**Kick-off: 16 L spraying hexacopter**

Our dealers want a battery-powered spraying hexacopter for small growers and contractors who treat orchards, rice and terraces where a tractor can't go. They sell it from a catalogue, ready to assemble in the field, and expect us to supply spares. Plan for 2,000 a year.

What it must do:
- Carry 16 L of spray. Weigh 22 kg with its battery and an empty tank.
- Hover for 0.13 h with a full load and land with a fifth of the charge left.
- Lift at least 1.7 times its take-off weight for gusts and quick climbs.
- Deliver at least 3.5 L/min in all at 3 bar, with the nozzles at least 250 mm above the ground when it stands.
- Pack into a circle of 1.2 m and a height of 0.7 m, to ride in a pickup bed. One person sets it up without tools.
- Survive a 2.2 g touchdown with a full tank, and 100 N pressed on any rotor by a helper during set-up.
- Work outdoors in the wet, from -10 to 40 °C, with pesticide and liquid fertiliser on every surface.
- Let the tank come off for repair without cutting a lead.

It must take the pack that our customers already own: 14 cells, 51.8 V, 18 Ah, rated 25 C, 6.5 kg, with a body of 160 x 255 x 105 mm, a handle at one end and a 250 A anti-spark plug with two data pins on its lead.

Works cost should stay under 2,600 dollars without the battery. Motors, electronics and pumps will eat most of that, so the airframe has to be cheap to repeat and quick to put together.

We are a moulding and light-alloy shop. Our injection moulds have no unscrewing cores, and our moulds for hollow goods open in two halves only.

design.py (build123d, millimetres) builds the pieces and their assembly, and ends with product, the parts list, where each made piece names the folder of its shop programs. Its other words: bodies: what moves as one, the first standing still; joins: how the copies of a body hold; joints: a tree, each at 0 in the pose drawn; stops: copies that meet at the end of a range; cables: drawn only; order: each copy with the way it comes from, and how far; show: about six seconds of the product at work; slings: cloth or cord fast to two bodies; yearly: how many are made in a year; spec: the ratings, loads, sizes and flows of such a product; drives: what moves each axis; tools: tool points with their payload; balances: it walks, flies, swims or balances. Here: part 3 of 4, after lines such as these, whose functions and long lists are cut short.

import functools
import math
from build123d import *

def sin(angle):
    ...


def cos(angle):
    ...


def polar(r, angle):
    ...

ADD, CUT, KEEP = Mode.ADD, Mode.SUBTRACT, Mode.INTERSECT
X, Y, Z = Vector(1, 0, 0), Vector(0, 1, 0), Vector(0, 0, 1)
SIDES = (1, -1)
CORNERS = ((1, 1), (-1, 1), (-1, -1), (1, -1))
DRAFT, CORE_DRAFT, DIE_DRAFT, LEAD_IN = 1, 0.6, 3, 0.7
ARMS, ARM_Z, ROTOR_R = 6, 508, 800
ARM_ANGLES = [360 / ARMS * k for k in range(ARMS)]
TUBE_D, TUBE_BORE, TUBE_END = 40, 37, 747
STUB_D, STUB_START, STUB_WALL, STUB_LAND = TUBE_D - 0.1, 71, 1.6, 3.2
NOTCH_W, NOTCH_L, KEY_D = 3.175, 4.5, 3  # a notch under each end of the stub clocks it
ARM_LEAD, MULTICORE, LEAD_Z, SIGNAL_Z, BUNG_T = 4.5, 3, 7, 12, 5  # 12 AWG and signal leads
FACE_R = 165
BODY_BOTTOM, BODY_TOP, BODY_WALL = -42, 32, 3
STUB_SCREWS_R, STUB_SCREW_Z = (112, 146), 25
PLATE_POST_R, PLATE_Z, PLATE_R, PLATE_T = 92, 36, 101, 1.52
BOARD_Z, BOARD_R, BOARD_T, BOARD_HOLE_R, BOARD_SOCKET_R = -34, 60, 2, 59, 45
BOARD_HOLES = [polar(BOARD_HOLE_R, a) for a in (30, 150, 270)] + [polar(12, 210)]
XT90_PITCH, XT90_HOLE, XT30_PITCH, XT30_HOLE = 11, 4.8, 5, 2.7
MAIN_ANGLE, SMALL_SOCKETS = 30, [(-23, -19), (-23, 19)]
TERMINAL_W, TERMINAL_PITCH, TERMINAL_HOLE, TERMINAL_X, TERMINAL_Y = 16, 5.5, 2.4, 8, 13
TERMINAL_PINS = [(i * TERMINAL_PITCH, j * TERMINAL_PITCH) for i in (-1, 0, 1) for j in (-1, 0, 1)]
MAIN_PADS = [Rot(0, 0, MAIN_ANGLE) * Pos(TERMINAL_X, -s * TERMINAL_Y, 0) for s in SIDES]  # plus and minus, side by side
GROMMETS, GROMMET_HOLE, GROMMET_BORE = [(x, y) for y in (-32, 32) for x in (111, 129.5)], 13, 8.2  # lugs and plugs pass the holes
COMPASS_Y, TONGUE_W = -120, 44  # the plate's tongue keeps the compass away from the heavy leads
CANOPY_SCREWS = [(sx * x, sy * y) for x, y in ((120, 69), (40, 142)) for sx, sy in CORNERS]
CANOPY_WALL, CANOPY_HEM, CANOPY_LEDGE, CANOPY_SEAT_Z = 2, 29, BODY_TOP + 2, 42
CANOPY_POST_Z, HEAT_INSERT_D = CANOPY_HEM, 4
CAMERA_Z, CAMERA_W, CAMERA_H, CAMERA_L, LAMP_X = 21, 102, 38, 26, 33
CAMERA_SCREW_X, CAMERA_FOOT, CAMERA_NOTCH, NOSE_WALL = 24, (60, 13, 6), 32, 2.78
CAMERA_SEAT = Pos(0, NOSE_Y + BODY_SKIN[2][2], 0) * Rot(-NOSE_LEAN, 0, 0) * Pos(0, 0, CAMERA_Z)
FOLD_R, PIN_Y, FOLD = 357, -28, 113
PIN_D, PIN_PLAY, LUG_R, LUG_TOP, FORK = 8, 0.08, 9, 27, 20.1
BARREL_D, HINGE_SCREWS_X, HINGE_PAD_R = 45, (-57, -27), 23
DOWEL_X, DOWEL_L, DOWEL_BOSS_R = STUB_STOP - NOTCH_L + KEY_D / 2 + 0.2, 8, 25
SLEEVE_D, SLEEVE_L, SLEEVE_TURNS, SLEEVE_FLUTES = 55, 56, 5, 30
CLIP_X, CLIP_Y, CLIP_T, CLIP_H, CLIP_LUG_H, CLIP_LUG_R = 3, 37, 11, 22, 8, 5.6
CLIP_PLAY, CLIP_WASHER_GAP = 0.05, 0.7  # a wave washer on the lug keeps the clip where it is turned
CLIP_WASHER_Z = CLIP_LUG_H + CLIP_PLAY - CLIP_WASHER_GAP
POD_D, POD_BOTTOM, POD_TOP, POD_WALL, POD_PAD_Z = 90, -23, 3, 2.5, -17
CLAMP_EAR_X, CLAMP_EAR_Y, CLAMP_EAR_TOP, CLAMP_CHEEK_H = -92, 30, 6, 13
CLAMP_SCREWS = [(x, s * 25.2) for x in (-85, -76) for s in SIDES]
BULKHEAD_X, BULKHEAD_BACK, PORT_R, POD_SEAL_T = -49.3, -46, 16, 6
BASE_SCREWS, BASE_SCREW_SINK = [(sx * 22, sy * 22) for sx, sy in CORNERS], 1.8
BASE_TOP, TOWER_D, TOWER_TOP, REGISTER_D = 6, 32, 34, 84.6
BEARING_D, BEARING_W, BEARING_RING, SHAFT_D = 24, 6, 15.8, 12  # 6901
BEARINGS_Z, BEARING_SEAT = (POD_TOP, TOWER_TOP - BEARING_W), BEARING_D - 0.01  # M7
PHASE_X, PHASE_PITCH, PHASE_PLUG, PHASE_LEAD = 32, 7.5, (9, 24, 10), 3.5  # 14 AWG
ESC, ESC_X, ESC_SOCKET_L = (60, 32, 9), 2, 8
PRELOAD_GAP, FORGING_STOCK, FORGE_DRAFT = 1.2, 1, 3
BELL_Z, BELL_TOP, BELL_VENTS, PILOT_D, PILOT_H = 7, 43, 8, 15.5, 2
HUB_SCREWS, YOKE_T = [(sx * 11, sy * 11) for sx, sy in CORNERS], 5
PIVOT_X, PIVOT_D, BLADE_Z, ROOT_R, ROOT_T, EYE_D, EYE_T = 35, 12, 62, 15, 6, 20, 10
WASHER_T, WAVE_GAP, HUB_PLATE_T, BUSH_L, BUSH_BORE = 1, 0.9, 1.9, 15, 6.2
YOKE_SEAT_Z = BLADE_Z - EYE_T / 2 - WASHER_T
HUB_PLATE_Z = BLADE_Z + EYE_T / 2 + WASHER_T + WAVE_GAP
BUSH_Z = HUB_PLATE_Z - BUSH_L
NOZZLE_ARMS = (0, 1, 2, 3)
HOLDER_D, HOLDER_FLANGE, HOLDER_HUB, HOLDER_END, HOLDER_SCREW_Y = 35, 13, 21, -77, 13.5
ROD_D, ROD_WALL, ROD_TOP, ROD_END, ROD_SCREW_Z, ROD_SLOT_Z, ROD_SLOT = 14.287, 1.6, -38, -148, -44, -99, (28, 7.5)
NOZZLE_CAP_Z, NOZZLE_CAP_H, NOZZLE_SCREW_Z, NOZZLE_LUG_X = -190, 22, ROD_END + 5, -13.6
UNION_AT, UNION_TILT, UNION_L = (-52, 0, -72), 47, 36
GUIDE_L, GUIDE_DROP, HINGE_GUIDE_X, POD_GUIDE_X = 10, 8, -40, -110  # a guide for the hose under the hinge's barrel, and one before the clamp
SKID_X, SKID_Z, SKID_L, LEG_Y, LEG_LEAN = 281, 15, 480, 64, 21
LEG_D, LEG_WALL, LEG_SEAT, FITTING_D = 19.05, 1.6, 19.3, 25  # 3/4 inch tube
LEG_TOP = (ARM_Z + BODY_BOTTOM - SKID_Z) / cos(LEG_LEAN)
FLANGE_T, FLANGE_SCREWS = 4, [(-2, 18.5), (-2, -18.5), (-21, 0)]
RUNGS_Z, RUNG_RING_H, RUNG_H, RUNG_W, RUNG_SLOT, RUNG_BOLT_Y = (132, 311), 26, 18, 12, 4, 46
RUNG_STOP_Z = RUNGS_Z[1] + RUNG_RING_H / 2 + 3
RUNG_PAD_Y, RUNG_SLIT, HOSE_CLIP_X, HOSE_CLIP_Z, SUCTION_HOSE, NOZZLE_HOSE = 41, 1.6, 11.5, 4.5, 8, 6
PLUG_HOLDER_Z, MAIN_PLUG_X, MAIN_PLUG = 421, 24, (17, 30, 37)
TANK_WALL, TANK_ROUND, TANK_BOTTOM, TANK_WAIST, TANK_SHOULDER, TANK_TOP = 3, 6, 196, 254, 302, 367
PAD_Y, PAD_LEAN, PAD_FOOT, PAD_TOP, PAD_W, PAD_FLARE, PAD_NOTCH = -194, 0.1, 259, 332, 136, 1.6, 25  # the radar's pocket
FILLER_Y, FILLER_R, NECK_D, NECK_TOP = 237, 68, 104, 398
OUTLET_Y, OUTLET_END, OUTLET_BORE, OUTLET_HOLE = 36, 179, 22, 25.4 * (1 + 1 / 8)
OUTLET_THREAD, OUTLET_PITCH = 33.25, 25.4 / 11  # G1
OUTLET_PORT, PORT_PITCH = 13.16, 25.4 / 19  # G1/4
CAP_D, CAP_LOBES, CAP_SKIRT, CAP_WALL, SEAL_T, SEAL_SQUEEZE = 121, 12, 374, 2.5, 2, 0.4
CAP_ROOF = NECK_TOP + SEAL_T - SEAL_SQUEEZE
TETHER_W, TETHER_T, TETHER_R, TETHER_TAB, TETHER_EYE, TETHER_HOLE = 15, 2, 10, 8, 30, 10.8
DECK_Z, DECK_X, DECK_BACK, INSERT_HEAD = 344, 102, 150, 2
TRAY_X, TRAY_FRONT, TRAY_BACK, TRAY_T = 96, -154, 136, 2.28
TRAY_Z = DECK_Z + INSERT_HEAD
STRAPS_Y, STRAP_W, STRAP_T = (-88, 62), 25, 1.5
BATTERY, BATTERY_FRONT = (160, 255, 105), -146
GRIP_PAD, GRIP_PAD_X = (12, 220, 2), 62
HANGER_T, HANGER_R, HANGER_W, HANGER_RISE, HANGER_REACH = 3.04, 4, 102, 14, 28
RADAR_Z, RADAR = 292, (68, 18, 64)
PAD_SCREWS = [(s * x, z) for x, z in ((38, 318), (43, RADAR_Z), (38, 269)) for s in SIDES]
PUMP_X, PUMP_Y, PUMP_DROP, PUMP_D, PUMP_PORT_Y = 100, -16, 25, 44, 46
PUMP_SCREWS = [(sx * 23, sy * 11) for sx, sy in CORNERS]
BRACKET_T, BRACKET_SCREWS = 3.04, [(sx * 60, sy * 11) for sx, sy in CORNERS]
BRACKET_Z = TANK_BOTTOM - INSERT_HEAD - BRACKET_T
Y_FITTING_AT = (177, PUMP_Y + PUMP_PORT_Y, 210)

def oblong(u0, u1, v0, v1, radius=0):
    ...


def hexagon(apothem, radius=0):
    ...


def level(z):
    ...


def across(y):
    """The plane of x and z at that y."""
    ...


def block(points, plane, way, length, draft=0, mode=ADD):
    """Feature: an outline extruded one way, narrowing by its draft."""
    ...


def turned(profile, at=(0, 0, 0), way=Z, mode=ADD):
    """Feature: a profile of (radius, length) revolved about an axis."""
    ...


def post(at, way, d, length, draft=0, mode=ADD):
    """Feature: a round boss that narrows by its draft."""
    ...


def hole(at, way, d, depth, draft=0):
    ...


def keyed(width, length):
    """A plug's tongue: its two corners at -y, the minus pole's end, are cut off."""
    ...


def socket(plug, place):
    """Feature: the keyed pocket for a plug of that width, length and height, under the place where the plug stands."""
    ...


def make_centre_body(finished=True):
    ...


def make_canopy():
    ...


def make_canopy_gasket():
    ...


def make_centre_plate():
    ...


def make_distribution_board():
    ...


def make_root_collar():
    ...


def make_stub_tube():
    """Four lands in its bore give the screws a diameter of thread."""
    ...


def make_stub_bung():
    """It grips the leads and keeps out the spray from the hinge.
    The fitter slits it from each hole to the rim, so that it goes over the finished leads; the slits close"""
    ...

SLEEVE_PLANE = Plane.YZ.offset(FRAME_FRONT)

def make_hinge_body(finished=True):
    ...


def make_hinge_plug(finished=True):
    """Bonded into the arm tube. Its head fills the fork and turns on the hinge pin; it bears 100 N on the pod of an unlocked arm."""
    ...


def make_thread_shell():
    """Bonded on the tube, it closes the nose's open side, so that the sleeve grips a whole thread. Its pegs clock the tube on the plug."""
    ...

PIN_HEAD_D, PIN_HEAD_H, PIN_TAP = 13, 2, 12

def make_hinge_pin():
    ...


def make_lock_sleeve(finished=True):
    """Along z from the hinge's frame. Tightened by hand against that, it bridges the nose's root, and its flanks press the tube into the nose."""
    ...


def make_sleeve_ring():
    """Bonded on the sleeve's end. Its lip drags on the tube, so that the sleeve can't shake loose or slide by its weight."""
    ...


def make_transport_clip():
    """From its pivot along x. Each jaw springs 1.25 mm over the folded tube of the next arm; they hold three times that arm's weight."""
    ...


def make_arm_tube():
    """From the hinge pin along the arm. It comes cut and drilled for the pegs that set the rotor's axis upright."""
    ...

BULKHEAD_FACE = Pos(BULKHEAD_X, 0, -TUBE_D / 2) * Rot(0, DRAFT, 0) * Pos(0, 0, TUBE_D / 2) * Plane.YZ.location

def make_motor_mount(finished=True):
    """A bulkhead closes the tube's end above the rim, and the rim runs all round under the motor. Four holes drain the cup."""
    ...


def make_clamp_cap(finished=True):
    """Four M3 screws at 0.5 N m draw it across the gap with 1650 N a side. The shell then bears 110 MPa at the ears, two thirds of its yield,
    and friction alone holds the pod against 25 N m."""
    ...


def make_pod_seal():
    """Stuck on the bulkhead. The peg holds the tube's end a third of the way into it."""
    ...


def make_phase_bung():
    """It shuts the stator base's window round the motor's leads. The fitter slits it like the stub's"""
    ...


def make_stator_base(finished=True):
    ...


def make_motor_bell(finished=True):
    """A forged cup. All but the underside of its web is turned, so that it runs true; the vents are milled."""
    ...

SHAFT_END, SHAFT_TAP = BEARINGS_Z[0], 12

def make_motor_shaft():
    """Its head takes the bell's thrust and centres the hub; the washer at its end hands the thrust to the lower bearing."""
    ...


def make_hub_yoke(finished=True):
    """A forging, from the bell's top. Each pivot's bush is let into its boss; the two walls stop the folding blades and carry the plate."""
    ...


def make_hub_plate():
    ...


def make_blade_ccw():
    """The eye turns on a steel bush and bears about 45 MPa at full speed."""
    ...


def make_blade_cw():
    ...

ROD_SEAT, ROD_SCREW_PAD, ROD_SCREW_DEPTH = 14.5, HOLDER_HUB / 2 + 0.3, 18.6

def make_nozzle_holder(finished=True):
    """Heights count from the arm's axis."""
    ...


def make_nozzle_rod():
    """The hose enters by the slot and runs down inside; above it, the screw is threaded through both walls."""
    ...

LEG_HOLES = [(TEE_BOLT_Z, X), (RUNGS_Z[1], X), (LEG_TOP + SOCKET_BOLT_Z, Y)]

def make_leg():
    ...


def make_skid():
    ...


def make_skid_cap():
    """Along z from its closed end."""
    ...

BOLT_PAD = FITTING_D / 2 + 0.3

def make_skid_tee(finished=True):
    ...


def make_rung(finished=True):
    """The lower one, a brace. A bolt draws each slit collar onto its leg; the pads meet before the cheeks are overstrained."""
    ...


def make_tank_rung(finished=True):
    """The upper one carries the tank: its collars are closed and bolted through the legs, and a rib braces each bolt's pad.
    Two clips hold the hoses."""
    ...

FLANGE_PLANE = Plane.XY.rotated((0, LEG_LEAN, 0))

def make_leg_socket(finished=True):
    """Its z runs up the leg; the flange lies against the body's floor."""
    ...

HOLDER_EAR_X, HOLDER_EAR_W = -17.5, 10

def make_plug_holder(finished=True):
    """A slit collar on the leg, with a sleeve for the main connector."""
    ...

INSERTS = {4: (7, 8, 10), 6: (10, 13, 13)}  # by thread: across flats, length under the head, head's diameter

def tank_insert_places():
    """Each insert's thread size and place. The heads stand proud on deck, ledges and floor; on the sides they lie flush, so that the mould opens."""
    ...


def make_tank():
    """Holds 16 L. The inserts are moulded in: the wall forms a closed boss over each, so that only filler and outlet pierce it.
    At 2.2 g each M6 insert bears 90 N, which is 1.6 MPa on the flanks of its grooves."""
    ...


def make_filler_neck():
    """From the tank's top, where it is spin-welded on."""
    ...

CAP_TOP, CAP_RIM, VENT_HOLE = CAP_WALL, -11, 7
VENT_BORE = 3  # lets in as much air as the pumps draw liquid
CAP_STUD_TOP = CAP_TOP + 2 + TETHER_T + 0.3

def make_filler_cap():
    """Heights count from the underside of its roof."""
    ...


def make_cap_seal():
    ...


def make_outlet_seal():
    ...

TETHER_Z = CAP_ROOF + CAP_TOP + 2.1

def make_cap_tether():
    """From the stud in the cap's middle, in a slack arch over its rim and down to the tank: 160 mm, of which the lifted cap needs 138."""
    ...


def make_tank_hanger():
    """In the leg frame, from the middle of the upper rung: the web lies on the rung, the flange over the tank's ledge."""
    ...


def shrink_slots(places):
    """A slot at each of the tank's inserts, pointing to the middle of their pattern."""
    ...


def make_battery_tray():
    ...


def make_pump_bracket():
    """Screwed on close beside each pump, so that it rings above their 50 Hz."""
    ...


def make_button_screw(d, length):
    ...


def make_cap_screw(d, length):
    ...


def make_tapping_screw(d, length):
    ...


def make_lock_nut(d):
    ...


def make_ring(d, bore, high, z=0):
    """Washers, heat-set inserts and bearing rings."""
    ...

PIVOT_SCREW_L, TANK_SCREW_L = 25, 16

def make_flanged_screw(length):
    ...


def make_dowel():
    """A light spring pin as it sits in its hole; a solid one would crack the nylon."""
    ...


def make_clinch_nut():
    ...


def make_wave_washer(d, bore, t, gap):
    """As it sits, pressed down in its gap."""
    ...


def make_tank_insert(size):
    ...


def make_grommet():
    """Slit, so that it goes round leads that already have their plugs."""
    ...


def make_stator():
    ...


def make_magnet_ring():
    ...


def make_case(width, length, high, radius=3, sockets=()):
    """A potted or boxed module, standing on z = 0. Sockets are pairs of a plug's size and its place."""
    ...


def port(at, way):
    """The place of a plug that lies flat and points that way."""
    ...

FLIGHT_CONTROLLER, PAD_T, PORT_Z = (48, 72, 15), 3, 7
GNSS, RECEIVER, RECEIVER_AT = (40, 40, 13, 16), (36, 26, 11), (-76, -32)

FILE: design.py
REGULATOR, POWER_MODULE, CONVERTER_X, CONVERTER_Y, INPUT_X = (47, 34, 24), (44, 30, 12), 68, 38, 15
ARM_SOCKET, ARM_PLUG, SMALL_SOCKET, SMALL_PLUG = (10.4, 21, 11), (10.4, 21, 14), (5.2, 10.2, 8), (5.2, 10.2, 8)  # XT90 and XT30
SIGNAL_PLUG, SEALED_PLUG, PORT_PITCH_X = (4.4, 8, 7), (9, 9, 13), 9.4
CONTROL_X, CONTROL_Y = FLIGHT_CONTROLLER[0] / 2, FLIGHT_CONTROLLER[1] / 2
# What each of the flight controller's sockets serves, the way that it faces, and its place in the row
CONTROL_PORTS = {name: port((CONTROL_X * way.X, PORT_PITCH_X * row, PORT_Z) if way.X else (PORT_PITCH_X * row, CONTROL_Y * way.Y, PORT_Z), way)
                 for name, way, row in (("arm 1", X, 0), ("arm 2", Y, 1.5), ("arm 3", Y, -1.5), ("arm 4", -X, 0), ("arm 5", -Y, -1.5),
                                        ("arm 6", -Y, 1.5), ("regulator", Y, 0.5), ("power", Y, -0.5), ("camera", -Y, 0.5), ("satellite", -Y, -0.5),
                                        ("radio", -X, -3), ("battery", X, -1), ("flow", X, -2), ("radar", X, -3))}
REGULATOR_PORTS = [port((-INPUT_X, -REGULATOR[1] / 2, PORT_Z - 1), -Y), *[port((REGULATOR[0] / 2, s * 6.5, PORT_Z - 1), X) for s in SIDES]]
POWER_PORT = port((INPUT_X, -POWER_MODULE[1] / 2, PORT_Z - 1), -Y)
ESC_END, ESC_TOP = ESC_X - ESC[0] / 2, POD_PAD_Z + ESC[2]
PHASE_SEAT = port((ESC_END + ESC_SOCKET_L, 0, ESC_TOP + PHASE_PLUG[0] / 2 + 0.2), X)


def make_plug(size):
    """It stands on its socket's face, with its keyed tongue below."""
    w, length, high = size
    with BuildPart() as plug:
        block(oblong(-w / 2, w / 2, -length / 2, length / 2, w / 7), Plane.XY, Z, high)
        block(keyed(w, length), Plane.XY, -Z, w / 2)
        block(keyed(w, length), level(-w / 2), -Z, w / 9, 30)
    return plug.part


def make_board_socket(size, pitch, pin):
    w, length, high = size
    with BuildPart() as body:
        add(make_case(w, length, high, w / 7, [(size, Pos(0, 0, high))]))
        with GridLocations(0, pitch, 1, 2):
            post((0, 0, 0), -Z, pin - 0.3, BOARD_T + 1.5)
    return body.part


def make_sealed_plug():
    w, length, high = SEALED_PLUG
    with BuildPart() as plug:
        turned([(0, 0), (6, 0), (6, high - 4), (4, high), (0, high)])
        block(keyed(w, length), Plane.XY, -Z, w / 2)
        block(keyed(w, length), level(-w / 2), -Z, w / 9, 30)
    return plug.part


def make_sealed_socket():
    """On the end of a pump's short lead."""
    high = SEALED_PLUG[2]
    with BuildPart() as body:
        turned([(0, 0), (6, 0), (6, 4 - high), (4, -high), (0, -high)])
        socket(SEALED_PLUG, Location())
    return body.part


def make_motor_controller():
    """Heights count from the arm's axis. Its socket lies across the cup from the motor's leads, which reach it with the motor stood on its edge."""
    w, length, _ = PHASE_PLUG
    with BuildPart() as controller:
        add(Pos(ESC_X, 0, POD_PAD_Z) * make_case(*ESC))
        block(oblong(ESC_END, ESC_END + ESC_SOCKET_L, -length / 2 - 0.5, length / 2 + 0.5, 1), level(ESC_TOP), Z, w + 0.4)
        socket(PHASE_PLUG, PHASE_SEAT)
    return controller.part


TERMINAL_H, LUG_T, LUG_KNEE, LUG_L, LUG_RISE = 10, 2, (7.5, 0, 1), 18, 45


def make_terminal():
    with BuildPart() as terminal:
        add(make_case(TERMINAL_W, TERMINAL_W, TERMINAL_H, 1))
        with Locations(*TERMINAL_PINS):
            post((0, 0, 0), -Z, TERMINAL_HOLE - 0.2, BOARD_T + 1)
        hole((0, 0, TERMINAL_H), -Z, 6, TERMINAL_H - 1)
    return terminal.part


def make_cable_lug():
    with BuildPart() as lug:
        block(oblong(-6, 8.5, -6, 6, 3), Plane.XY, Z, LUG_T)
        turned([(0, 0), (1, 0), (4.8, 6), (4.8, LUG_L), (3, LUG_L), (3, 7), (0, 7)], LUG_KNEE, (cos(LUG_RISE), 0, sin(LUG_RISE)))
        hole((0, 0, 0), Z, 6.4, LUG_T)
    return lug.part


MAIN_POLE_Z, BATTERY_PLUG_L = 9, 9


def make_main_socket():
    w, length, h = MAIN_PLUG
    with BuildPart() as socket:
        block(oblong(-w / 2, w / 2, -h / 2, h / 2, 2), across(-length / 2), Y, length + 8)
        block(oblong(-w / 2 - 3, w / 2 + 3, -h / 2 - 2.5, h / 2 + 2.5, 3), across(-length / 2 + 1.9), -Y, 3)
        block(oblong(-w / 2 + 2, w / 2 - 2, -h / 2 + 2, h / 2 - 2, 4), across(-length / 2 - 1.1), Y, 10, mode=CUT)
        hole((0, 0, -h / 2), Z, 3, 6)
    return socket.part


def make_battery_plug():
    w, _, h = MAIN_PLUG
    with BuildPart() as plug:
        block(oblong(-w / 2 + 2, w / 2 - 2, -h / 2 + 2, h / 2 - 2, 4), across(0), Y, 9.5)
        block(oblong(-w / 2 + 1, w / 2 - 1, -h / 2 + 1, h / 2 - 1, 4), across(0), -Y, BATTERY_PLUG_L)
    return plug.part


def make_battery():
    """It lies on its side, with handle, button and charge lamps toward the nose."""
    w, length, h = BATTERY
    with BuildPart() as battery:
        block(oblong(-w / 2, w / 2, 0, h, 7), across(0), Y, length)
        block(oblong(-w / 2 + 24, w / 2 - 24, 7, h - 7, 3), across(0), Y, 2, mode=CUT)
        block([(-w / 2 + 2, 1), (-w / 2 + 6, -15, 6), (w / 2 - 6, -15, 6), (w / 2 - 2, 1), (w / 2 - 16, 1), (w / 2 - 18, -8, 3), (-w / 2 + 18, -8, 3),
               (-w / 2 + 16, 1)], level(h / 2 - 13), Z, 26)
        for s in SIDES:  # a sunk panel above the handle and one below
            panel = [(43, 42), (14, 42), (9, 36), (-9, 36), (-14, 42), (-43, 42), (-43, 18), (-14, 18), (-9, 23), (9, 23), (14, 18), (43, 18)]
            block([(x, h / 2 + s * z) for x, z in panel], across(2), Y, 0.8, mode=CUT)
        post((-24, 2.8, h - 22), -Y, 13, 1.6)
        with Locations(*[(x, 2.8, h - 22) for x in (4, 13, 22, 31)]):
            post((0, 0, 0), -Y, 4, 0.8)
        with Locations((0, 0, 7), (0, 0, h - 7)):
            block(oblong(-9, 9, -5, 5, 3), across(2), -Y, 4)
    return battery.part


def make_battery_strap():
    """Round the battery, down through the tray and back under it."""
    w, h, t = BATTERY[0] / 2, BATTERY[2] + GRIP_PAD[2], STRAP_T
    with BuildPart() as strap:
        block([(-w - t, -TRAY_T - t, 2), (w + t, -TRAY_T - t, 2), (w + t, h + t, 7 + t), (-w - t, h + t, 7 + t)], across(-STRAP_W / 2), Y, STRAP_W)
        block([(-w, -TRAY_T), (w, -TRAY_T), (w, h, 7), (-w, h, 7)], across(-STRAP_W / 2), Y, STRAP_W, mode=CUT)
    return strap.part


def make_camera():
    """From its back, looking along -y; its foot reaches through the canopy's notch to the body."""
    w, h, (wide, high, foot) = CAMERA_W / 2, CAMERA_H / 2, CAMERA_FOOT
    with BuildPart() as camera:
        block([(-w, -9, 6), (-w + 12, -h, 6), (w - 12, -h, 6), (w, -9, 6), (w, 9, 6), (w - 10, h - 3, 6), (24, h - 3, 6), (18, h + 1, 6),
               (-18, h + 1, 6), (-24, h - 3, 6), (-w + 10, h - 3, 6), (-w, 9, 6)],
              across(0), -Y, CAMERA_L, 3)
        turned([(0, 0), (11, 0), (10, 3), (8, 3), (8, 10), (6, 10), (5.5, 8.5), (0, 9.5)], (0, -CAMERA_L, -2), -Y)
        block(oblong(-wide / 2, wide / 2, -high / 2, high / 2, 3), across(0), Y, foot)
        for s in SIDES:
            hole((s * LAMP_X, -CAMERA_L, -2), Y, 18, 2)
            hole((s * CAMERA_SCREW_X, foot, 0), -Y, 3, foot + 1)
    return camera.part


def make_lamp_lens():
    with BuildPart() as lens:
        turned([(0, 0), (9, 0), (9, 2), (6, 2.8), (0, 3.2)])
    return lens.part


RADAR_PORT = Pos(0, -RADAR[1] / 2, RADAR[2] / 2)


def make_radar():
    """From its back, looking along -y; the slotted ears lie on the pad's middle inserts."""
    w, deep, h = RADAR
    x = PAD_SCREWS[2][0]
    with BuildPart() as radar:
        block(oblong(-w / 2, w / 2, -h / 2, h / 2, 7), across(0), -Y, deep)
        chamfer(radar.faces().sort_by(Axis.Y)[0].edges(), 1.5)
        block(oblong(-x - 6.5, x + 6.5, -7, 7, 6.5), across(0), -Y, 3)
        socket(SEALED_PLUG, RADAR_PORT)
        with BuildSketch(Plane.XZ):
            add(shrink_slots([(s * x, 0) for s in SIDES]))
        extrude(amount=3, mode=CUT)
    return radar.part


PUMP_FRONT, PUMP_HEAD, PUMP_JOINT, PUMP_BACK, PUMP_PORT, HOSE_GRIP = -22, 20, 38, 62, 42, 14
PUMP_HEAD_SCREWS = [(sx * 21, sz * 19) for sx, sz in CORNERS]


def make_pump():
    """Motor and crankcase; the motor points to the nose."""
    r = PUMP_D / 2
    with BuildPart() as pump:
        turned([(0, PUMP_FRONT), (r, PUMP_FRONT, 2), (r, PUMP_HEAD - 8), (r + 1.5, PUMP_HEAD - 8), (r + 1.5, PUMP_HEAD), (0, PUMP_HEAD)], way=Y)
        block(oblong(-24, 24, -22, 22, 7), across(PUMP_HEAD), Y, PUMP_JOINT - PUMP_HEAD)
        with Locations(*[(0, y, 0) for y in (PUMP_HEAD, PUMP_JOINT - 2.5)]):
            block(oblong(-26, 26, -24, 24, 6), across(0), Y, 2.5)
        block(oblong(-26, 26, -1.2, 1.2), across(PUMP_HEAD), Y, PUMP_JOINT - PUMP_HEAD)
        for x, z in PUMP_HEAD_SCREWS:
            post((x, PUMP_HEAD, z), Y, 7, PUMP_JOINT - PUMP_HEAD)
        block(oblong(-28, 28, -16, 16, 4), level(PUMP_DROP), -Z, 7)
        post((0, PUMP_FRONT + 12, -r + 1), -Z, 7, 7)
        with Locations(*PUMP_SCREWS):
            hole((0, 0, PUMP_DROP), -Z, 3, 7)
        add(pump_rotor_shape(0.05, 0.5), mode=CUT)
    return pump.part


def make_pump_head():
    """It holds the check valves: in at -x, out at +x, as its arrow shows. Its four screws fit either way up."""
    cover = PUMP_BACK - 8
    with BuildPart() as head:
        block(oblong(-24, 24, -22, 22, 7), across(PUMP_JOINT), Y, cover - PUMP_JOINT)
        block(oblong(-17, 17, -17, 17, 7), across(cover), Y, PUMP_BACK - cover, 5)
        block([(-10, -1.5), (3, -1.5), (3, -5), (11, 0), (3, 5), (3, 1.5), (-10, 1.5)], across(PUMP_BACK), Y, 0.6)
        for x, z in PUMP_HEAD_SCREWS:
            turned([(0, PUMP_JOINT), (3.5, PUMP_JOINT), (3.5, cover), (2.8, cover), (2.8, cover + 2, 1), (0, cover + 2)], (x, 0, z), Y)
        for s in SIDES:
            turned([(0, 20), (6.5, 20), (6.5, 39), (5, 39), (5, 40.5), (6.3, 40.5), (6.3, PUMP_PORT), (0, PUMP_PORT)], (0, PUMP_PORT_Y, 0), s * X)
            hole((s * PUMP_PORT, PUMP_PORT_Y, 0), -s * X, SUCTION_HOSE, HOSE_GRIP)
            hole((s * PUMP_PORT, PUMP_PORT_Y, 0), -s * X, 5.5, 30)
    return head.part


def pump_rotor_shape(journal=0, gap=0, throw=0):
    with BuildPart() as rotor:
        turned([(0, PUMP_FRONT - journal), (2.5 + journal, PUMP_FRONT - journal), (2.5 + journal, PUMP_FRONT + 6 - gap),
                (14 + gap, PUMP_FRONT + 6 - gap), (14 + gap, PUMP_HEAD - 8 + gap),
                (2.5 + journal, PUMP_HEAD - 8 + gap), (2.5 + journal, PUMP_HEAD + 16 + journal), (0, PUMP_HEAD + 16 + journal)], way=Y)
        post((throw, PUMP_HEAD + 4 - gap, 0), Y, 14 + 8 * gap, 7 + 2 * gap)
    return rotor.part


def make_pump_rotor():
    """Armature, shaft and the eccentric that rocks the diaphragm."""
    return pump_rotor_shape(throw=1.2)


def make_outlet_fitting():
    """From the tank's floor, into which it is spin-welded; its bore drains the tank to the last."""
    r, pilot, bore, end = OUTLET_THREAD / 2, OUTLET_HOLE / 2 - 0.1, OUTLET_BORE / 2, OUTLET_END - TANK_BOTTOM
    with BuildPart() as fitting:
        turned([(bore, TANK_WALL), (pilot - 0.3, TANK_WALL), (pilot, 0), (r + 5, 0), (r + 5, -2.5), (r, -2.5), (r, end + 1), (r - 1, end),
                (bore, end)])
    return fitting.part


OUTLET_CAP_Z, OUTLET_CAP_D, OUTLET_BOSS = OUTLET_END - SEAL_T + SEAL_SQUEEZE, 38.6, 8
OUTLET_SKIRT, OUTLET_RELIEF, OUTLET_RECESS = 15, 5, 0.6


def make_outlet_cap():
    """Heights count from its sealing face. It screws over the G1 outlet, and has a G1/4 port."""
    r, bore, relief = OUTLET_CAP_D / 2, OUTLET_THREAD / 2, OUTLET_THREAD / 2 + 0.2
    with BuildPart() as cap:
        turned([(0, 0), (relief, 0), (relief, OUTLET_RELIEF), (bore, OUTLET_RELIEF), (bore, OUTLET_SKIRT), (r, OUTLET_SKIRT), (r - 0.3, -3, 1),
                (10, -3), (9.8, -OUTLET_BOSS), (0, -OUTLET_BOSS)])
        with PolarLocations(r - 0.4, 12, 15):
            post((0, 0, OUTLET_SKIRT), -Z, 4, OUTLET_SKIRT + 1.5, DRAFT)
        hole((0, 0, 0), -Z, OUTLET_BORE, OUTLET_RECESS, 10)
        hole((0, 0, 0), -Z, OUTLET_PORT, OUTLET_BOSS)
    return cap.part


# Elbow, flow meter and tee lie in one line behind the outlet; the meter's 10 mm stems push into the other two
ELBOW_DROP, ELBOW_REACH, TEE_REACH, METER_STEM, METER_D, METER_HALF = 10, 24, 21, 10, 32, 22
METER_PORT = Plane((METER_D / 2, 0, 19), z_dir=X).location


def make_outlet_elbow():
    """From its sealing face; the stem above it stands in the outlet cap's port."""
    with BuildPart() as elbow:
        post((0, 0, 0), Z, OUTLET_PORT, 7.5)
        block([polar(9.8, a) for a in ARM_ANGLES], Plane.XY, -Z, 1.5)
        post((0, 0, -1.5), -Z, 13, ELBOW_DROP - 1.5)
        turned([(0, -7), (7, -7, 3), (7, 8), (8, 9), (8, ELBOW_REACH), (0, ELBOW_REACH)], (0, 0, -ELBOW_DROP), Y)
        hole((0, 0, 8), -Z, 7.5, 8 + ELBOW_DROP)
        hole((0, -3, -ELBOW_DROP), Y, 8, ELBOW_REACH)
        hole((0, ELBOW_REACH, -ELBOW_DROP), -Y, METER_STEM, HOSE_GRIP)
    return elbow.part


def make_flow_meter():
    reach = METER_HALF + HOSE_GRIP
    with BuildPart() as meter:
        post((0, -reach, 0), Y, METER_STEM, 2 * reach)
        post((0, 0, -8), Z, METER_D, 20)
        block(oblong(-METER_D / 2, METER_D / 2, -9, 9, 2), level(12), Z, 14)
        hole((0, -reach, 0), Y, 7, 2 * reach)
        socket(SEALED_PLUG, METER_PORT)
    return meter.part


def make_outlet_tee():
    with BuildPart() as tee:
        turned([(0, -TEE_REACH), (7, -TEE_REACH), (7, -9), (6, -8), (6, 8), (7, 9), (7, TEE_REACH), (0, TEE_REACH)], way=X)
        turned([(0, 0), (5.8, 0), (5.8, 5), (8, 7), (8, TEE_REACH), (0, TEE_REACH)], way=-Y)
        hole((-TEE_REACH, 0, 0), X, SUCTION_HOSE, 2 * TEE_REACH)
        hole((0, 0, 0), -Y, 7, TEE_REACH)
        hole((0, -TEE_REACH, 0), Y, METER_STEM, HOSE_GRIP)
    return tee.part


Y_FITTING_L, Y_PORT = 36, 6.2


def make_y_fitting():
    with BuildPart() as fitting:
        with Locations((0, Y_PORT, 0), (0, -Y_PORT, 0)):
            turned([(0, -3), (5, -3), (6.4, 0), (6.4, 15), (4.5, 15), (4.5, 16.5), (6, 16.5), (6, Y_FITTING_L / 2), (0, Y_FITTING_L / 2)])
        turned([(0, 2), (7, 2), (7, -15), (5.4, -15), (5.4, -16.5), (6.8, -16.5), (6.8, -Y_FITTING_L / 2), (0, -Y_FITTING_L / 2)])
        with Locations((0, Y_PORT, 0), (0, -Y_PORT, 0)):
            hole((0, 0, Y_FITTING_L / 2), -Z, 6, Y_FITTING_L / 2 + 1)
        hole((0, 0, -Y_FITTING_L / 2), Z, 8, Y_FITTING_L / 2 + 1)
    return fitting.part


def make_hose_union():
    half = [(3, UNION_L / 2), (5.8, UNION_L / 2), (5.8, 16.5), (4.4, 16.5), (4.4, 15), (6.2, 15), (6.2, 4), (4.8, 2.5)]
    with BuildPart() as union:
        turned(half + [(r, -z) for r, z in reversed(half)])
    return union.part


def make_hose_guide():
    """From the middle of its foot, which is hollowed to the arm. The hose snaps in from below."""
    r, half = NOZZLE_HOSE / 2, GUIDE_L / 2
    with BuildPart() as guide:
        block([(-r - 2, 1), (r + 2, 1), (r + 2, -GUIDE_DROP - r, 2), (-r - 2, -GUIDE_DROP - r, 2)], Plane.YZ.offset(-half), X, GUIDE_L)
        hole((-half, 0, BARREL_D / 2), X, BARREL_D, GUIDE_L)
        hole((-half, 0, -GUIDE_DROP), X, NOZZLE_HOSE, GUIDE_L)
        block(oblong(-half, half, 0.5 - r, r - 0.5), level(-GUIDE_DROP), -Z, r, mode=CUT)
    return guide.part


NOZZLE_SEAT_Z, NOZZLE_COLLAR, NIPPLE_Z = NOZZLE_CAP_Z - 11, ROD_END + 10, ROD_END + 15


def make_nozzle_body():
    """With a sprung diaphragm at its side that stops the drip. The hose is drawn out of the rod's end and fixed on the nipple by its nut;
    then the collar goes over the rod, and a screw in its lug holds it."""
    bore = ROD_D / 2 + 0.1
    with BuildPart() as nozzle:
        turned([(0, NIPPLE_Z + 7), (1.8, NIPPLE_Z + 7), (2.2, NIPPLE_Z + 5), (2, NIPPLE_Z + 4), (2, NIPPLE_Z), (4, NIPPLE_Z), (4, ROD_END),
                (bore, ROD_END), (bore, NOZZLE_COLLAR), (9, NOZZLE_COLLAR), (9, ROD_END - 4), (12.5, ROD_END - 4), (12.5, ROD_END - 8),
                (7.5, ROD_END - 8), (7.5, NOZZLE_CAP_Z + 3), (8.5, NOZZLE_CAP_Z + 3), (8.5, NOZZLE_SEAT_Z), (0, NOZZLE_SEAT_Z)])
        block(oblong(NOZZLE_LUG_X, -bore - 0.3, -4, 4), level(ROD_END), Z, NOZZLE_COLLAR - ROD_END)
        hole((NOZZLE_LUG_X, 0, NOZZLE_SCREW_Z), X, 3, -NOZZLE_LUG_X - ROD_D / 2 + 1)
        turned([(0, -9), (7, -9), (7, 9), (13, 9), (13, 14), (14.5, 14), (14.5, 25), (9, 26), (9, 31), (0, 31)], (0, 0, ROD_END - 23), -X)
        with Locations(*[Location((0, 0, ROD_END - 23), (45 * k, 0, 0)) for k in range(8)]):
            block(oblong(-25, -14, -1, 1), level(13), Z, 3)
        hole((0, 0, ROD_END), Z, 2.8, NIPPLE_Z + 7 - ROD_END)
        hole((0, 0, ROD_END), -Z, 4, ROD_END - NOZZLE_SEAT_Z)
    return nozzle.part


def make_hose_nut():
    with BuildPart() as nut:
        block(hexagon(4.5), level(NIPPLE_Z - 4), Z, 10)
        hole((0, 0, NIPPLE_Z), -Z, 8, 4)
        hole((0, 0, NIPPLE_Z), Z, NOZZLE_HOSE, 6)
    return nut.part


def make_nozzle_cap():
    low = NOZZLE_CAP_Z - NOZZLE_CAP_H
    with BuildPart() as cap:
        turned([(8.5, NOZZLE_CAP_Z), (13, NOZZLE_CAP_Z, 1), (13, NOZZLE_CAP_Z - 14), (9.5, NOZZLE_CAP_Z - 15), (9, low), (5, low),
                (5, NOZZLE_SEAT_Z - 3), (8.5, NOZZLE_SEAT_Z - 3)])
        with PolarLocations(0, 2, 60):
            block(oblong(9, 14.5, -1.5, 1.5), level(low - 2), Z, NOZZLE_CAP_H)
    return cap.part


def make_nozzle_tip():
    """Its fan lies along x. The cap's seat is round: the tip is turned by its flats, and the cap clamps it there."""
    low = NOZZLE_CAP_Z - NOZZLE_CAP_H - 3
    with BuildPart() as tip:
        turned([(1.5, NOZZLE_SEAT_Z), (8.4, NOZZLE_SEAT_Z), (8.4, NOZZLE_SEAT_Z - 3), (4.9, NOZZLE_SEAT_Z - 3), (4.9, low, 3), (0.6, low),
                (0.6, low + 3), (1.5, low + 4)])
        block([(-1, low - 0.1), (1, low - 0.1), (0, low + 2)], Plane.YZ.offset(-6), X, 12, mode=CUT)
        for s in SIDES:
            block(oblong(-6, 6, s * 4, s * 6), level(low), Z, 3, mode=CUT)
    return tip.part


def make_cap_vent():
    """An air valve that snaps through the cap's stud; its head covers the tether's eye."""
    top = CAP_STUD_TOP
    with BuildPart() as vent:
        turned([(VENT_BORE / 2, -1), (VENT_HOLE / 2 - 0.3, -1), (VENT_HOLE / 2 + 0.4, 2), (VENT_HOLE / 2, 2), (VENT_HOLE / 2, top), (6.6, top),
                (6.6, top + 1.6, 0.8), (VENT_BORE / 2, top + 1.6)])
    return vent.part


# ---------------------------------------------------------------- places

def facing(at, way):
    """The place of a screw or nut whose own z points that way."""
    return Plane(at, z_dir=way).location


def spot(frame, x=0, y=0, z=0):
    return [round(v, 3) for v in (frame * Pos(x, y, z)).position]


def aim(frame, x=0, y=0, z=0):
    return [round(v, 5) for v in ((frame * Pos(x, y, z)).position - frame.position).normalized()]


GROUND, BODY = Location(), Pos(0, 0, ARM_Z)
ARM_FRAMES = [BODY * Rot(0, 0, a) for a in ARM_ANGLES]
HINGES = [arm * Pos(FOLD_R, 0, 0) for arm in ARM_FRAMES]
PODS = [arm * Pos(ROTOR_R, 0, 0) for arm in ARM_FRAMES]
NOZZLE_PODS = [PODS[k] for k in NOZZLE_ARMS]
FANS = [Pos(pod.position) for pod in NOZZLE_PODS]  # every fan lies across the track, whichever way its arm points
UNIONS = [pod * Pos(*UNION_AT) * Rot(0, -UNION_TILT, 0) for pod in NOZZLE_PODS]
HOSE_GUIDES = [(HINGES[k] * Pos(HINGE_GUIDE_X, 0, -BARREL_D / 2), PODS[k] * Pos(POD_GUIDE_X, 0, -TUBE_D / 2)) for k in NOZZLE_ARMS]
PIVOTS = [[pod * Rot(0, 0, 90 * s) * Pos(PIVOT_X, 0, 0) for s in SIDES] for pod in PODS]
ALL_PIVOTS = [pivot for pair in PIVOTS for pivot in pair]
HUBS = [pod * Rot(0, 0, 90) for pod in PODS]
LEG_FRAMES = [Rot(0, 0, a) * Pos(SKID_X, 0, SKID_Z) * Rot(0, -LEG_LEAN, 0) for a in (0, 180)]
LEGS = [frame * Pos(0, s * LEG_Y, 0) for frame in LEG_FRAMES for s in SIDES]
LEG_BOLTS = [(0, X), *LEG_HOLES]
RUNGS, TANK_RUNGS = ([frame * Pos(0, 0, z) for frame in LEG_FRAMES] for z in RUNGS_Z)
LEG_SOCKETS = [leg * Pos(0, 0, LEG_TOP) for leg in LEGS]
PLUG_HOLDER = LEGS[1] * Pos(0, 0, PLUG_HOLDER_Z)
MAIN_SOCKET = PLUG_HOLDER * Pos(MAIN_PLUG_X, 0, 0)
BATTERY_PLUG = MAIN_SOCKET * Pos(0, -MAIN_PLUG[1] / 2 - 1.1, 0)
PLATE_TOP, BOARD_TOP = BODY * Pos(0, 0, PLATE_Z + PLATE_T), BOARD_Z + BOARD_T
CONTROLLER = PLATE_TOP * Pos(0, 0, PAD_T)
CONVERTERS = [PLATE_TOP * Pos(s * CONVERTER_X, CONVERTER_Y, 0) for s in SIDES]
CONVERTER_INPUTS = [CONVERTERS[0] * REGULATOR_PORTS[0], CONVERTERS[1] * POWER_PORT]
PUMP_OUTPUTS = [CONVERTERS[0] * place for place in REGULATOR_PORTS[1:]]
BOARD_OUTPUTS = [BODY * Pos(x, y, BOARD_TOP + SMALL_SOCKET[2]) * Rot(0, 0, 90) for x, y in SMALL_SOCKETS]
TERMINALS = [BODY * pad * Pos(0, 0, BOARD_TOP + TERMINAL_H) for pad in MAIN_PADS]
CAMERA = BODY * CAMERA_SEAT * Pos(0, -CAMERA_FOOT[2], 0)
SMALL_INSERTS, LARGE_INSERTS = ([place for size, place in tank_insert_places() if size == wanted] for wanted in INSERTS)
TRAY_INSERTS, BRACKET_INSERTS, PAD_INSERTS, TETHER_SEAT = SMALL_INSERTS[:6], SMALL_INSERTS[6:10], SMALL_INSERTS[10:16], SMALL_INSERTS[16]

RADAR_PLACE = Pos(0, *tuple(PAD_INSERTS[2].position)[1:]) * Rot(-math.degrees(math.atan(PAD_LEAN)), 0, 0) * Pos(0, -INSERT_HEAD, 0)
PUMPS = [Pos(s * PUMP_X, PUMP_Y, BRACKET_Z - PUMP_DROP) for s in SIDES]
PUMP_HEADS = [place * Rot(0, a, 0) for place, a in zip(PUMPS, (0, 180))]  # the second is turned over, so that both pump outward
OUTLET = Pos(0, OUTLET_Y, OUTLET_CAP_Z)
OUTLET_ELBOW = OUTLET * Pos(0, 0, -OUTLET_BOSS)
FLOW_METER = OUTLET_ELBOW * Pos(0, ELBOW_REACH + METER_HALF, -ELBOW_DROP)
OUTLET_TEE = FLOW_METER * Pos(0, METER_HALF + TEE_REACH, 0)
PUMP_SOCKETS = [place * facing((-s * 64, PUMP_FRONT + 8, 0), -s * X) for s, place in zip(SIDES, PUMPS)]
SEALED_PLUGS = [*PUMP_SOCKETS, FLOW_METER * METER_PORT, RADAR_PLACE * RADAR_PORT]
FILLER = Pos(0, FILLER_Y, CAP_ROOF)
BATTERY_PLACE = Pos(0, BATTERY_FRONT, TRAY_Z + TRAY_T + GRIP_PAD[2])
Y_FITTINGS = [Pos(s * Y_FITTING_AT[0], *Y_FITTING_AT[1:]) for s in SIDES]
UPSIDE_DOWN = Rot(180, 0, 0)

if __name__ == "__main__":
    m3x6, m3x8, m3x18, m3x20, m3x30 = (make_button_screw(3, n) for n in (6, 8, 18, 20, 30))
    m4x10, m4x16, m4x20, m4x30 = (make_button_screw(4, n) for n in (10, 16, 20, 30))
    m5x10, m6x10 = make_button_screw(5, 10), make_button_screw(6, 10)
    pivot_screw, tank_screw = make_flanged_screw(PIVOT_SCREW_L), make_flanged_screw(TANK_SCREW_L)
    sealing_washer, pin_washer, clip_washer = make_ring(7, 3.2, 0.5), make_ring(PIN_HEAD_D, 5.3, 1), make_wave_washer(9, 4.3, 0.25, CLIP_WASHER_GAP)
    bung, grip_pad, dowel, clinch_nut = make_stub_bung(), make_case(*GRIP_PAD), make_dowel(), make_clinch_nut()
    clamp_screw, hub_screw, clip_bolt = make_cap_screw(3, 16), make_cap_screw(4, 10), make_cap_screw(4, 50)
    plate_screw, socket_screw = make_tapping_screw(2.9, 9.5), make_tapping_screw(3.9, 16)
    m3_nut, m4_nut, heat_insert = make_lock_nut(3), make_lock_nut(4), make_ring(HEAT_INSERT_D, 3, 4, -4)
    blade_washer, wave_washer = make_ring(20, PIVOT_D + 0.2, WASHER_T), make_wave_washer(19, PIVOT_D + 0.3, 0.3, WAVE_GAP)
    pivot_bush, retainer = make_ring(PIVOT_D - 0.04, BUSH_BORE, BUSH_L), make_ring(15, 5.3, 1.2)
    preload_spring = make_wave_washer(BEARING_RING - 0.2, SHAFT_D + 0.2, 0.3, PRELOAD_GAP)
    inner_ring, outer_ring = make_ring(BEARING_RING, SHAFT_D, BEARING_W), make_ring(BEARING_D, BEARING_RING + 0.2, BEARING_W)
    stub, collar, hinge_body, hinge_plug, hinge_pin = make_stub_tube(), make_root_collar(), make_hinge_body(), make_hinge_plug(), make_hinge_pin()
    sleeve, clip, arm_tube, mount, clamp_cap = make_lock_sleeve(), make_transport_clip(), make_arm_tube(), make_motor_mount(), make_clamp_cap()
    shell, sleeve_ring, stator_base, stator, esc = make_thread_shell(), make_sleeve_ring(), make_stator_base(), make_stator(), make_motor_controller()
    bell, magnet_ring, shaft = make_motor_bell(), make_magnet_ring(), make_motor_shaft()
    yoke, hub_plate, blade_ccw, blade_cw = make_hub_yoke(), make_hub_plate(), make_blade_ccw(), make_blade_cw()
    holder, rod, union, hose_guide = make_nozzle_holder(), make_nozzle_rod(), make_hose_union(), make_hose_guide()
    nozzle_body, nozzle_cap, nozzle_tip, hose_nut = make_nozzle_body(), make_nozzle_cap(), make_nozzle_tip(), make_hose_nut()
    leg, skid, skid_cap, tee = make_leg(), make_skid(), make_skid_cap(), make_skid_tee()
    rung, tank_rung, leg_socket, hanger = make_rung(), make_tank_rung(), make_leg_socket(), make_tank_hanger()
    small_insert, large_insert = make_tank_insert(4), make_tank_insert(6)
    strap, grommet, lens = make_battery_strap(), make_grommet(), make_lamp_lens()
    pump, pump_rotor, y_fitting, terminal, lug = make_pump(), make_pump_rotor(), make_y_fitting(), make_terminal(), make_cable_lug()
    arm_socket, small_socket = make_board_socket(ARM_SOCKET, XT90_PITCH, XT90_HOLE), make_board_socket(SMALL_SOCKET, XT30_PITCH, XT30_HOLE)
    arm_plug, small_plug, signal_plug, phase_plug = (make_plug(size) for size in (ARM_PLUG, SMALL_PLUG, SIGNAL_PLUG, PHASE_PLUG))
    sealed_plug, sealed_socket, pump_head = make_sealed_plug(), make_sealed_socket(), make_pump_head()
    pod_seal, phase_bung, stop_screw = make_pod_seal(), make_phase_bung(), make_cap_screw(3, 6)
    assembly = Compound(children=[
        BODY * make_centre_body(),  # Centre body-1
        BODY * make_canopy(),  # Canopy-1
        BODY * Pos(0, 0, BODY_TOP) * make_canopy_gasket(),  # Canopy gasket-1
        *[BODY * Pos(x, y, CANOPY_POST_Z) * heat_insert for x, y in CANOPY_SCREWS],  # Canopy insert
        *[BODY * Pos(x, y, CANOPY_SEAT_Z) * sealing_washer for x, y in CANOPY_SCREWS],  # Sealing washer
        *[BODY * Pos(x, y, CANOPY_SEAT_Z + 0.5) * m3x20 for x, y in CANOPY_SCREWS],  # Canopy screw
        CAMERA * make_camera(),  # Camera-1
        *[CAMERA * facing((s * LAMP_X, 2 - CAMERA_L, -2), -Y) * lens for s in SIDES],  # Lamp lens
        *[CAMERA * facing((s * CAMERA_SCREW_X, CAMERA_FOOT[2] + NOSE_WALL, 0), Y) * m3x8 for s in SIDES],  # Camera screw
        *[BODY * Pos(x, y, BODY_BOTTOM) * grommet for x, y in GROMMETS],  # Grommet
        BODY * Pos(0, 0, BOARD_Z) * make_distribution_board(),  # Distribution board-1
        *[BODY * Pos(x, y, BOARD_Z) * heat_insert for x, y in BOARD_HOLES],  # Board insert
        *[BODY * Pos(x, y, BOARD_TOP) * m3x6 for x, y in BOARD_HOLES],  # Board screw
        *[arm * Pos(BOARD_SOCKET_R, 0, BOARD_TOP) * arm_socket for arm in ARM_FRAMES],  # Arm socket
        *[arm * Pos(BOARD_SOCKET_R, 0, BOARD_TOP + ARM_SOCKET[2]) * arm_plug for arm in ARM_FRAMES],  # Arm plug
        *[place * Pos(0, 0, -SMALL_SOCKET[2]) * small_socket for place in BOARD_OUTPUTS],  # Converter socket
        *[place * small_plug for place in BOARD_OUTPUTS + CONVERTER_INPUTS + PUMP_OUTPUTS],  # Converter plug
        *[place * Pos(0, 0, -TERMINAL_H) * terminal for place in TERMINALS],  # Main terminal
        *[place * lug for place in TERMINALS],  # Cable lug
        *[place * Pos(0, 0, LUG_T) * m6x10 for place in TERMINALS],  # Terminal screw
        BODY * Pos(0, 0, PLATE_Z) * make_centre_plate(),  # Centre plate-1
        *[arm * Pos(PLATE_POST_R, 0, PLATE_Z + PLATE_T) * plate_screw for arm in ARM_FRAMES],  # Plate screw
        PLATE_TOP * make_case(FLIGHT_CONTROLLER[0] - 6, FLIGHT_CONTROLLER[1] - 12, PAD_T),  # Damping pad-1
        CONTROLLER * make_case(*FLIGHT_CONTROLLER, sockets=[(SIGNAL_PLUG, place) for place in CONTROL_PORTS.values()]),  # Flight controller-1
        *[CONTROLLER * place * signal_plug for place in CONTROL_PORTS.values()],  # Signal plug
        PLATE_TOP * Pos(0, COMPASS_Y, 0) * make_case(*GNSS),  # Satellite receiver-1
        PLATE_TOP * Pos(*RECEIVER_AT, 0) * make_case(*RECEIVER),  # Radio receiver-1
        CONVERTERS[0] * make_case(*REGULATOR, sockets=[(SMALL_PLUG, place) for place in REGULATOR_PORTS]),  # Pump regulator-1
        CONVERTERS[1] * make_case(*POWER_MODULE, sockets=[(SMALL_PLUG, POWER_PORT)]),  # Power module-1
        *[arm * stub for arm in ARM_FRAMES],  # Stub tube
        *[arm * Plane.YZ.offset(STUB_START + NOTCH_L + 1).location * bung for arm in ARM_FRAMES],  # Stub bung
        *[arm * Pos(r, 0, STUB_SCREW_Z) * m3x8 for arm in ARM_FRAMES for r in STUB_SCREWS_R],  # Stub screw
        *[arm * facing((FACE_R, 0, 0), X) * collar for arm in ARM_FRAMES],  # Root collar
        *[hinge * hinge_body for hinge in HINGES],  # Hinge body
        *[hinge * facing(X * x + way * HINGE_PAD_R, way) * m3x6 for hinge in HINGES for way in (Z, Y, -Z, -Y) for x in HINGE_SCREWS_X],  # Hinge screw
        *[hinge * Pos(DOWEL_X, 0, -DOWEL_BOSS_R) * dowel for hinge in HINGES],  # Hinge dowel
        *[hinge * Pos(0, PIN_Y, -LUG_TOP) * UPSIDE_DOWN * hinge_pin for hinge in HINGES],  # Hinge pin
        *[hinge * Pos(0, PIN_Y, LUG_TOP + 0.2) * pin_washer for hinge in HINGES],  # Pin washer
        *[hinge * Pos(0, PIN_Y, LUG_TOP + 1.2) * m5x10 for hinge in HINGES],  # Pin screw with thread lock
        *[hinge * Pos(CLIP_X, CLIP_Y, 0) * clip for hinge in HINGES],  # Transport clip
        *[hinge * Pos(CLIP_X, CLIP_Y, CLIP_WASHER_Z) * clip_washer for hinge in HINGES],  # Clip washer
        *[hinge * Pos(CLIP_X, CLIP_Y, CLIP_H) * clip_bolt for hinge in HINGES],  # Clip bolt
        *[hinge * Pos(CLIP_X, CLIP_Y, -CLIP_H) * UPSIDE_DOWN * m4_nut for hinge in HINGES],  # Clip nut
        *[hinge * hinge_plug for hinge in HINGES],  # Hinge plug
        *[hinge * arm_tube for hinge in HINGES],  # Arm tube
        *[hinge * shell for hinge in HINGES],  # Thread shell
        *[hinge * SLEEVE_PLANE.location * sleeve for hinge in HINGES],  # Lock sleeve
        *[hinge * SLEEVE_PLANE.offset(SLEEVE_L).location * sleeve_ring for hinge in HINGES],  # Sleeve ring
        *[pod * mount for pod in PODS],  # Motor mount
        *[pod * BULKHEAD_FACE * Pos(0, 0, -POD_SEAL_T) * pod_seal for pod in PODS],  # Pod seal
        *[pod * clamp_cap for pod in PODS],  # Clamp cap
        *[pod * Pos(x, y, CLAMP_EAR_TOP) * clamp_screw for pod in PODS for x, y in CLAMP_SCREWS],  # Clamp screw
        *[pod * esc for pod in PODS],  # Motor controller
        *[pod * PHASE_SEAT * phase_plug for pod in PODS],  # Phase plug
        *[pod * stator_base for pod in PODS],  # Stator base
        *[pod * Pos(PHASE_X, 0, (POD_TOP + BASE_TOP - BUNG_T) / 2) * phase_bung for pod in PODS],  # Phase bung
        *[pod * Pos(x, y, POD_BOTTOM + BASE_SCREW_SINK) * UPSIDE_DOWN * m4x30 for pod in PODS for x, y in BASE_SCREWS],  # Motor screw with thread lock
        *[pod * stator for pod in PODS],  # Motor stator
        *[pod * Pos(0, 0, z) * outer_ring for pod in PODS for z in BEARINGS_Z],  # Bearing outer ring
        *[pod * Pos(0, 0, z) * inner_ring for pod in PODS for z in BEARINGS_Z],  # Bearing inner ring
        *[pod * Pos(0, 0, TOWER_TOP) * preload_spring for pod in PODS],  # Preload spring
        *[pod * bell for pod in HUBS],  # Motor bell
        *[pod * magnet_ring for pod in PODS],  # Motor rotor
        *[pod * shaft for pod in PODS],  # Motor shaft
        *[pod * Pos(0, 0, SHAFT_END) * UPSIDE_DOWN * retainer for pod in PODS],  # Retaining washer
        *[pod * Pos(0, 0, SHAFT_END - 1.2) * UPSIDE_DOWN * m5x10 for pod in PODS],  # Shaft screw with thread lock
        *[hub * Pos(0, 0, BELL_TOP) * yoke for hub in HUBS],  # Hub yoke
        *[hub * Pos(x, y, BELL_TOP + YOKE_T) * hub_screw for hub in HUBS for x, y in HUB_SCREWS],  # Hub screw with thread lock
        *[hub * Pos(0, 0, HUB_PLATE_Z) * hub_plate for hub in HUBS],  # Hub plate
        *[hub * Pos(0, 0, HUB_PLATE_Z + HUB_PLATE_T) * m4x10 for hub in HUBS],  # Hub plate screw with thread lock
        *[pivot * Pos(0, 0, BUSH_Z) * pivot_bush for pivot in ALL_PIVOTS],  # Pivot bush
        *[pivot * Pos(0, 0, z) * blade_washer for pivot in ALL_PIVOTS for z in (YOKE_SEAT_Z, BLADE_Z + EYE_T / 2)],  # Pivot washer
        *[pivot * Pos(0, 0, HUB_PLATE_Z - WAVE_GAP) * wave_washer for pivot in ALL_PIVOTS],  # Wave washer
        *[pivot * Pos(0, 0, HUB_PLATE_Z + HUB_PLATE_T) * pivot_screw for pivot in ALL_PIVOTS],  # Pivot screw with thread lock
        *[pivot * Pos(0, 0, BLADE_Z) * blade_ccw for pair in PIVOTS[1::2] for pivot in pair],  # Propeller blade CCW
        *[pivot * Pos(0, 0, BLADE_Z) * blade_cw for pair in PIVOTS[0::2] for pivot in pair],  # Propeller blade CW
        *[pod * holder for pod in NOZZLE_PODS],  # Nozzle holder
        *[pod * Pos(0, s * HOLDER_SCREW_Y, POD_BOTTOM - HOLDER_FLANGE) * UPSIDE_DOWN * m3x18 for pod in NOZZLE_PODS for s in SIDES],  # Holder screw
        *[pod * rod for pod in NOZZLE_PODS],  # Nozzle rod
        *[pod * facing((ROD_SCREW_PAD, 0, ROD_SCREW_Z), X) * m3x18 for pod in NOZZLE_PODS],  # Rod screw
        *[pod * nozzle_body for pod in NOZZLE_PODS],  # Nozzle body
        *[pod * facing((NOZZLE_LUG_X, 0, NOZZLE_SCREW_Z), -X) * m3x8 for pod in NOZZLE_PODS],  # Nozzle screw
        *[pod * hose_nut for pod in NOZZLE_PODS],  # Hose nut
        *[place * nozzle_tip for place in FANS],  # Nozzle tip
        *[pod * nozzle_cap for pod in NOZZLE_PODS],  # Nozzle cap
        *[place * union for place in UNIONS],  # Hose union
        *[place * hose_guide for pair in HOSE_GUIDES for place in pair],  # Hose guide
        *[frame * skid for frame in LEG_FRAMES],  # Skid
        *[frame * facing((0, s * SKID_L / 2, 0), -s * Y) * skid_cap for frame in LEG_FRAMES for s in SIDES],  # Skid cap
        *[place * tee for place in LEGS],  # Skid tee
        *[place * leg for place in LEGS],  # Leg
        *[place * leg_socket for place in LEG_SOCKETS],  # Leg socket
        *[place * facing(Z * z + way * BOLT_PAD, way) * m3x30 for place in LEGS for z, way in LEG_BOLTS],  # Leg bolt
        *[place * facing(Z * z - way * BOLT_PAD, -way) * m3_nut for place in LEGS for z, way in LEG_BOLTS],  # Leg nut
        *[place * FLANGE_PLANE.location * Pos(u, v, -FLANGE_T) * UPSIDE_DOWN * socket_screw for place in LEG_SOCKETS for u, v in FLANGE_SCREWS],  # Socket screw
        *[place * rung for place in RUNGS],  # Rung
        *[place * facing((RUNG_W / 2, s * RUNG_BOLT_Y, 0), X) * m4x20 for place in RUNGS for s in SIDES],  # Rung bolt
        *[place * facing((-RUNG_W / 2, s * RUNG_BOLT_Y, 0), -X) * m4_nut for place in RUNGS for s in SIDES],  # Rung nut
        *[place * tank_rung for place in TANK_RUNGS],  # Tank rung
        *[place * facing((LEG_D / 2, 0, RUNG_STOP_Z), X) * stop_screw for place in LEGS],  # Rung stop screw
        *[place * hanger for place in TANK_RUNGS],  # Tank hanger
        *[place * facing((RUNG_W / 2, s * RUNG_BOLT_Y, 0), X) * m4x20 for place in TANK_RUNGS for s in SIDES],  # Hanger bolt
        *[place * facing((-RUNG_W / 2 - HANGER_T, s * RUNG_BOLT_Y, 0), -X) * clinch_nut for place in TANK_RUNGS for s in SIDES],  # Hanger nut
        PLUG_HOLDER * make_plug_holder(),  # Plug holder-1
        PLUG_HOLDER * facing((HOLDER_EAR_X, -HOLDER_EAR_W / 2, 0), -Y) * m4x16,  # Holder bolt-1
        PLUG_HOLDER * facing((HOLDER_EAR_X, HOLDER_EAR_W / 2, 0), Y) * m4_nut,  # Holder nut-1
        MAIN_SOCKET * make_main_socket(),  # Main connector-1
        MAIN_SOCKET * Pos(0, 0, -MAIN_PLUG[2] / 2 - 3) * UPSIDE_DOWN * m3x8,  # Connector screw-1
        BATTERY_PLUG * make_battery_plug(),  # Battery plug-1
        GROUND * make_tank(),  # Tank-1
        *[place * small_insert for place in SMALL_INSERTS],  # Tank insert M4
        *[place * large_insert for place in LARGE_INSERTS],  # Tank insert M6
        *[place * Pos(0, 0, INSERT_HEAD + HANGER_T) * tank_screw for place in LARGE_INSERTS],  # Tank screw with thread lock
        Pos(0, FILLER_Y, TANK_TOP) * make_filler_neck(),  # Filler neck-1
        FILLER * make_filler_cap(),  # Filler cap-1
        FILLER * Pos(0, 0, -SEAL_T) * make_cap_seal(),  # Cap seal-1
        FILLER * make_cap_vent(),  # Cap vent-1
        Pos(0, FILLER_Y, TETHER_Z) * make_cap_tether(),  # Cap tether-1
        TETHER_SEAT * Pos(0, 0, INSERT_HEAD + TETHER_T) * m4x10,  # Tether screw-1

        Pos(0, OUTLET_Y, TANK_BOTTOM) * make_outlet_fitting(),  # Outlet fitting-1
        OUTLET * make_outlet_cap(),  # Outlet cap-1
        OUTLET * make_outlet_seal(),  # Outlet seal-1
        OUTLET_ELBOW * make_outlet_elbow(),  # Outlet elbow-1
        FLOW_METER * make_flow_meter(),  # Flow meter-1
        OUTLET_TEE * make_outlet_tee(),  # Outlet tee-1
        Pos(0, 0, TRAY_Z) * make_battery_tray(),  # Battery tray-1
        *[place * Pos(0, 0, INSERT_HEAD + TRAY_T) * m4x10 for place in TRAY_INSERTS],  # Tray screw
        *[Pos(s * GRIP_PAD_X, BATTERY_FRONT + BATTERY[1] / 2, TRAY_Z + TRAY_T) * grip_pad for s in SIDES],  # Grip pad
        BATTERY_PLACE * make_battery(),  # Battery-1
        *[Pos(0, y, TRAY_Z + TRAY_T) * strap for y in STRAPS_Y],  # Battery strap
        RADAR_PLACE * make_radar(),  # Radar-1
        *[place * Pos(0, 0, INSERT_HEAD + 3) * m4x10 for place in PAD_INSERTS[2:4]],  # Radar screw
        Pos(0, PUMP_Y, BRACKET_Z) * make_pump_bracket(),  # Pump bracket-1
        *[place * Pos(0, 0, INSERT_HEAD + BRACKET_T) * m4x10 for place in BRACKET_INSERTS],  # Bracket screw
        *[place * pump for place in PUMPS],  # Pump
        *[place * pump_rotor for place in PUMPS],  # Pump rotor
        *[place * pump_head for place in PUMP_HEADS],  # Pump head
        *[place * Pos(x, y, PUMP_DROP + BRACKET_T) * m3x8 for place in PUMPS for x, y in PUMP_SCREWS],  # Pump screw
        *[place * sealed_socket for place in PUMP_SOCKETS],  # Pump socket
        *[place * sealed_plug for place in SEALED_PLUGS],  # Sealed plug
        *[place * y_fitting for place in Y_FITTINGS],  # Y fitting
    ])
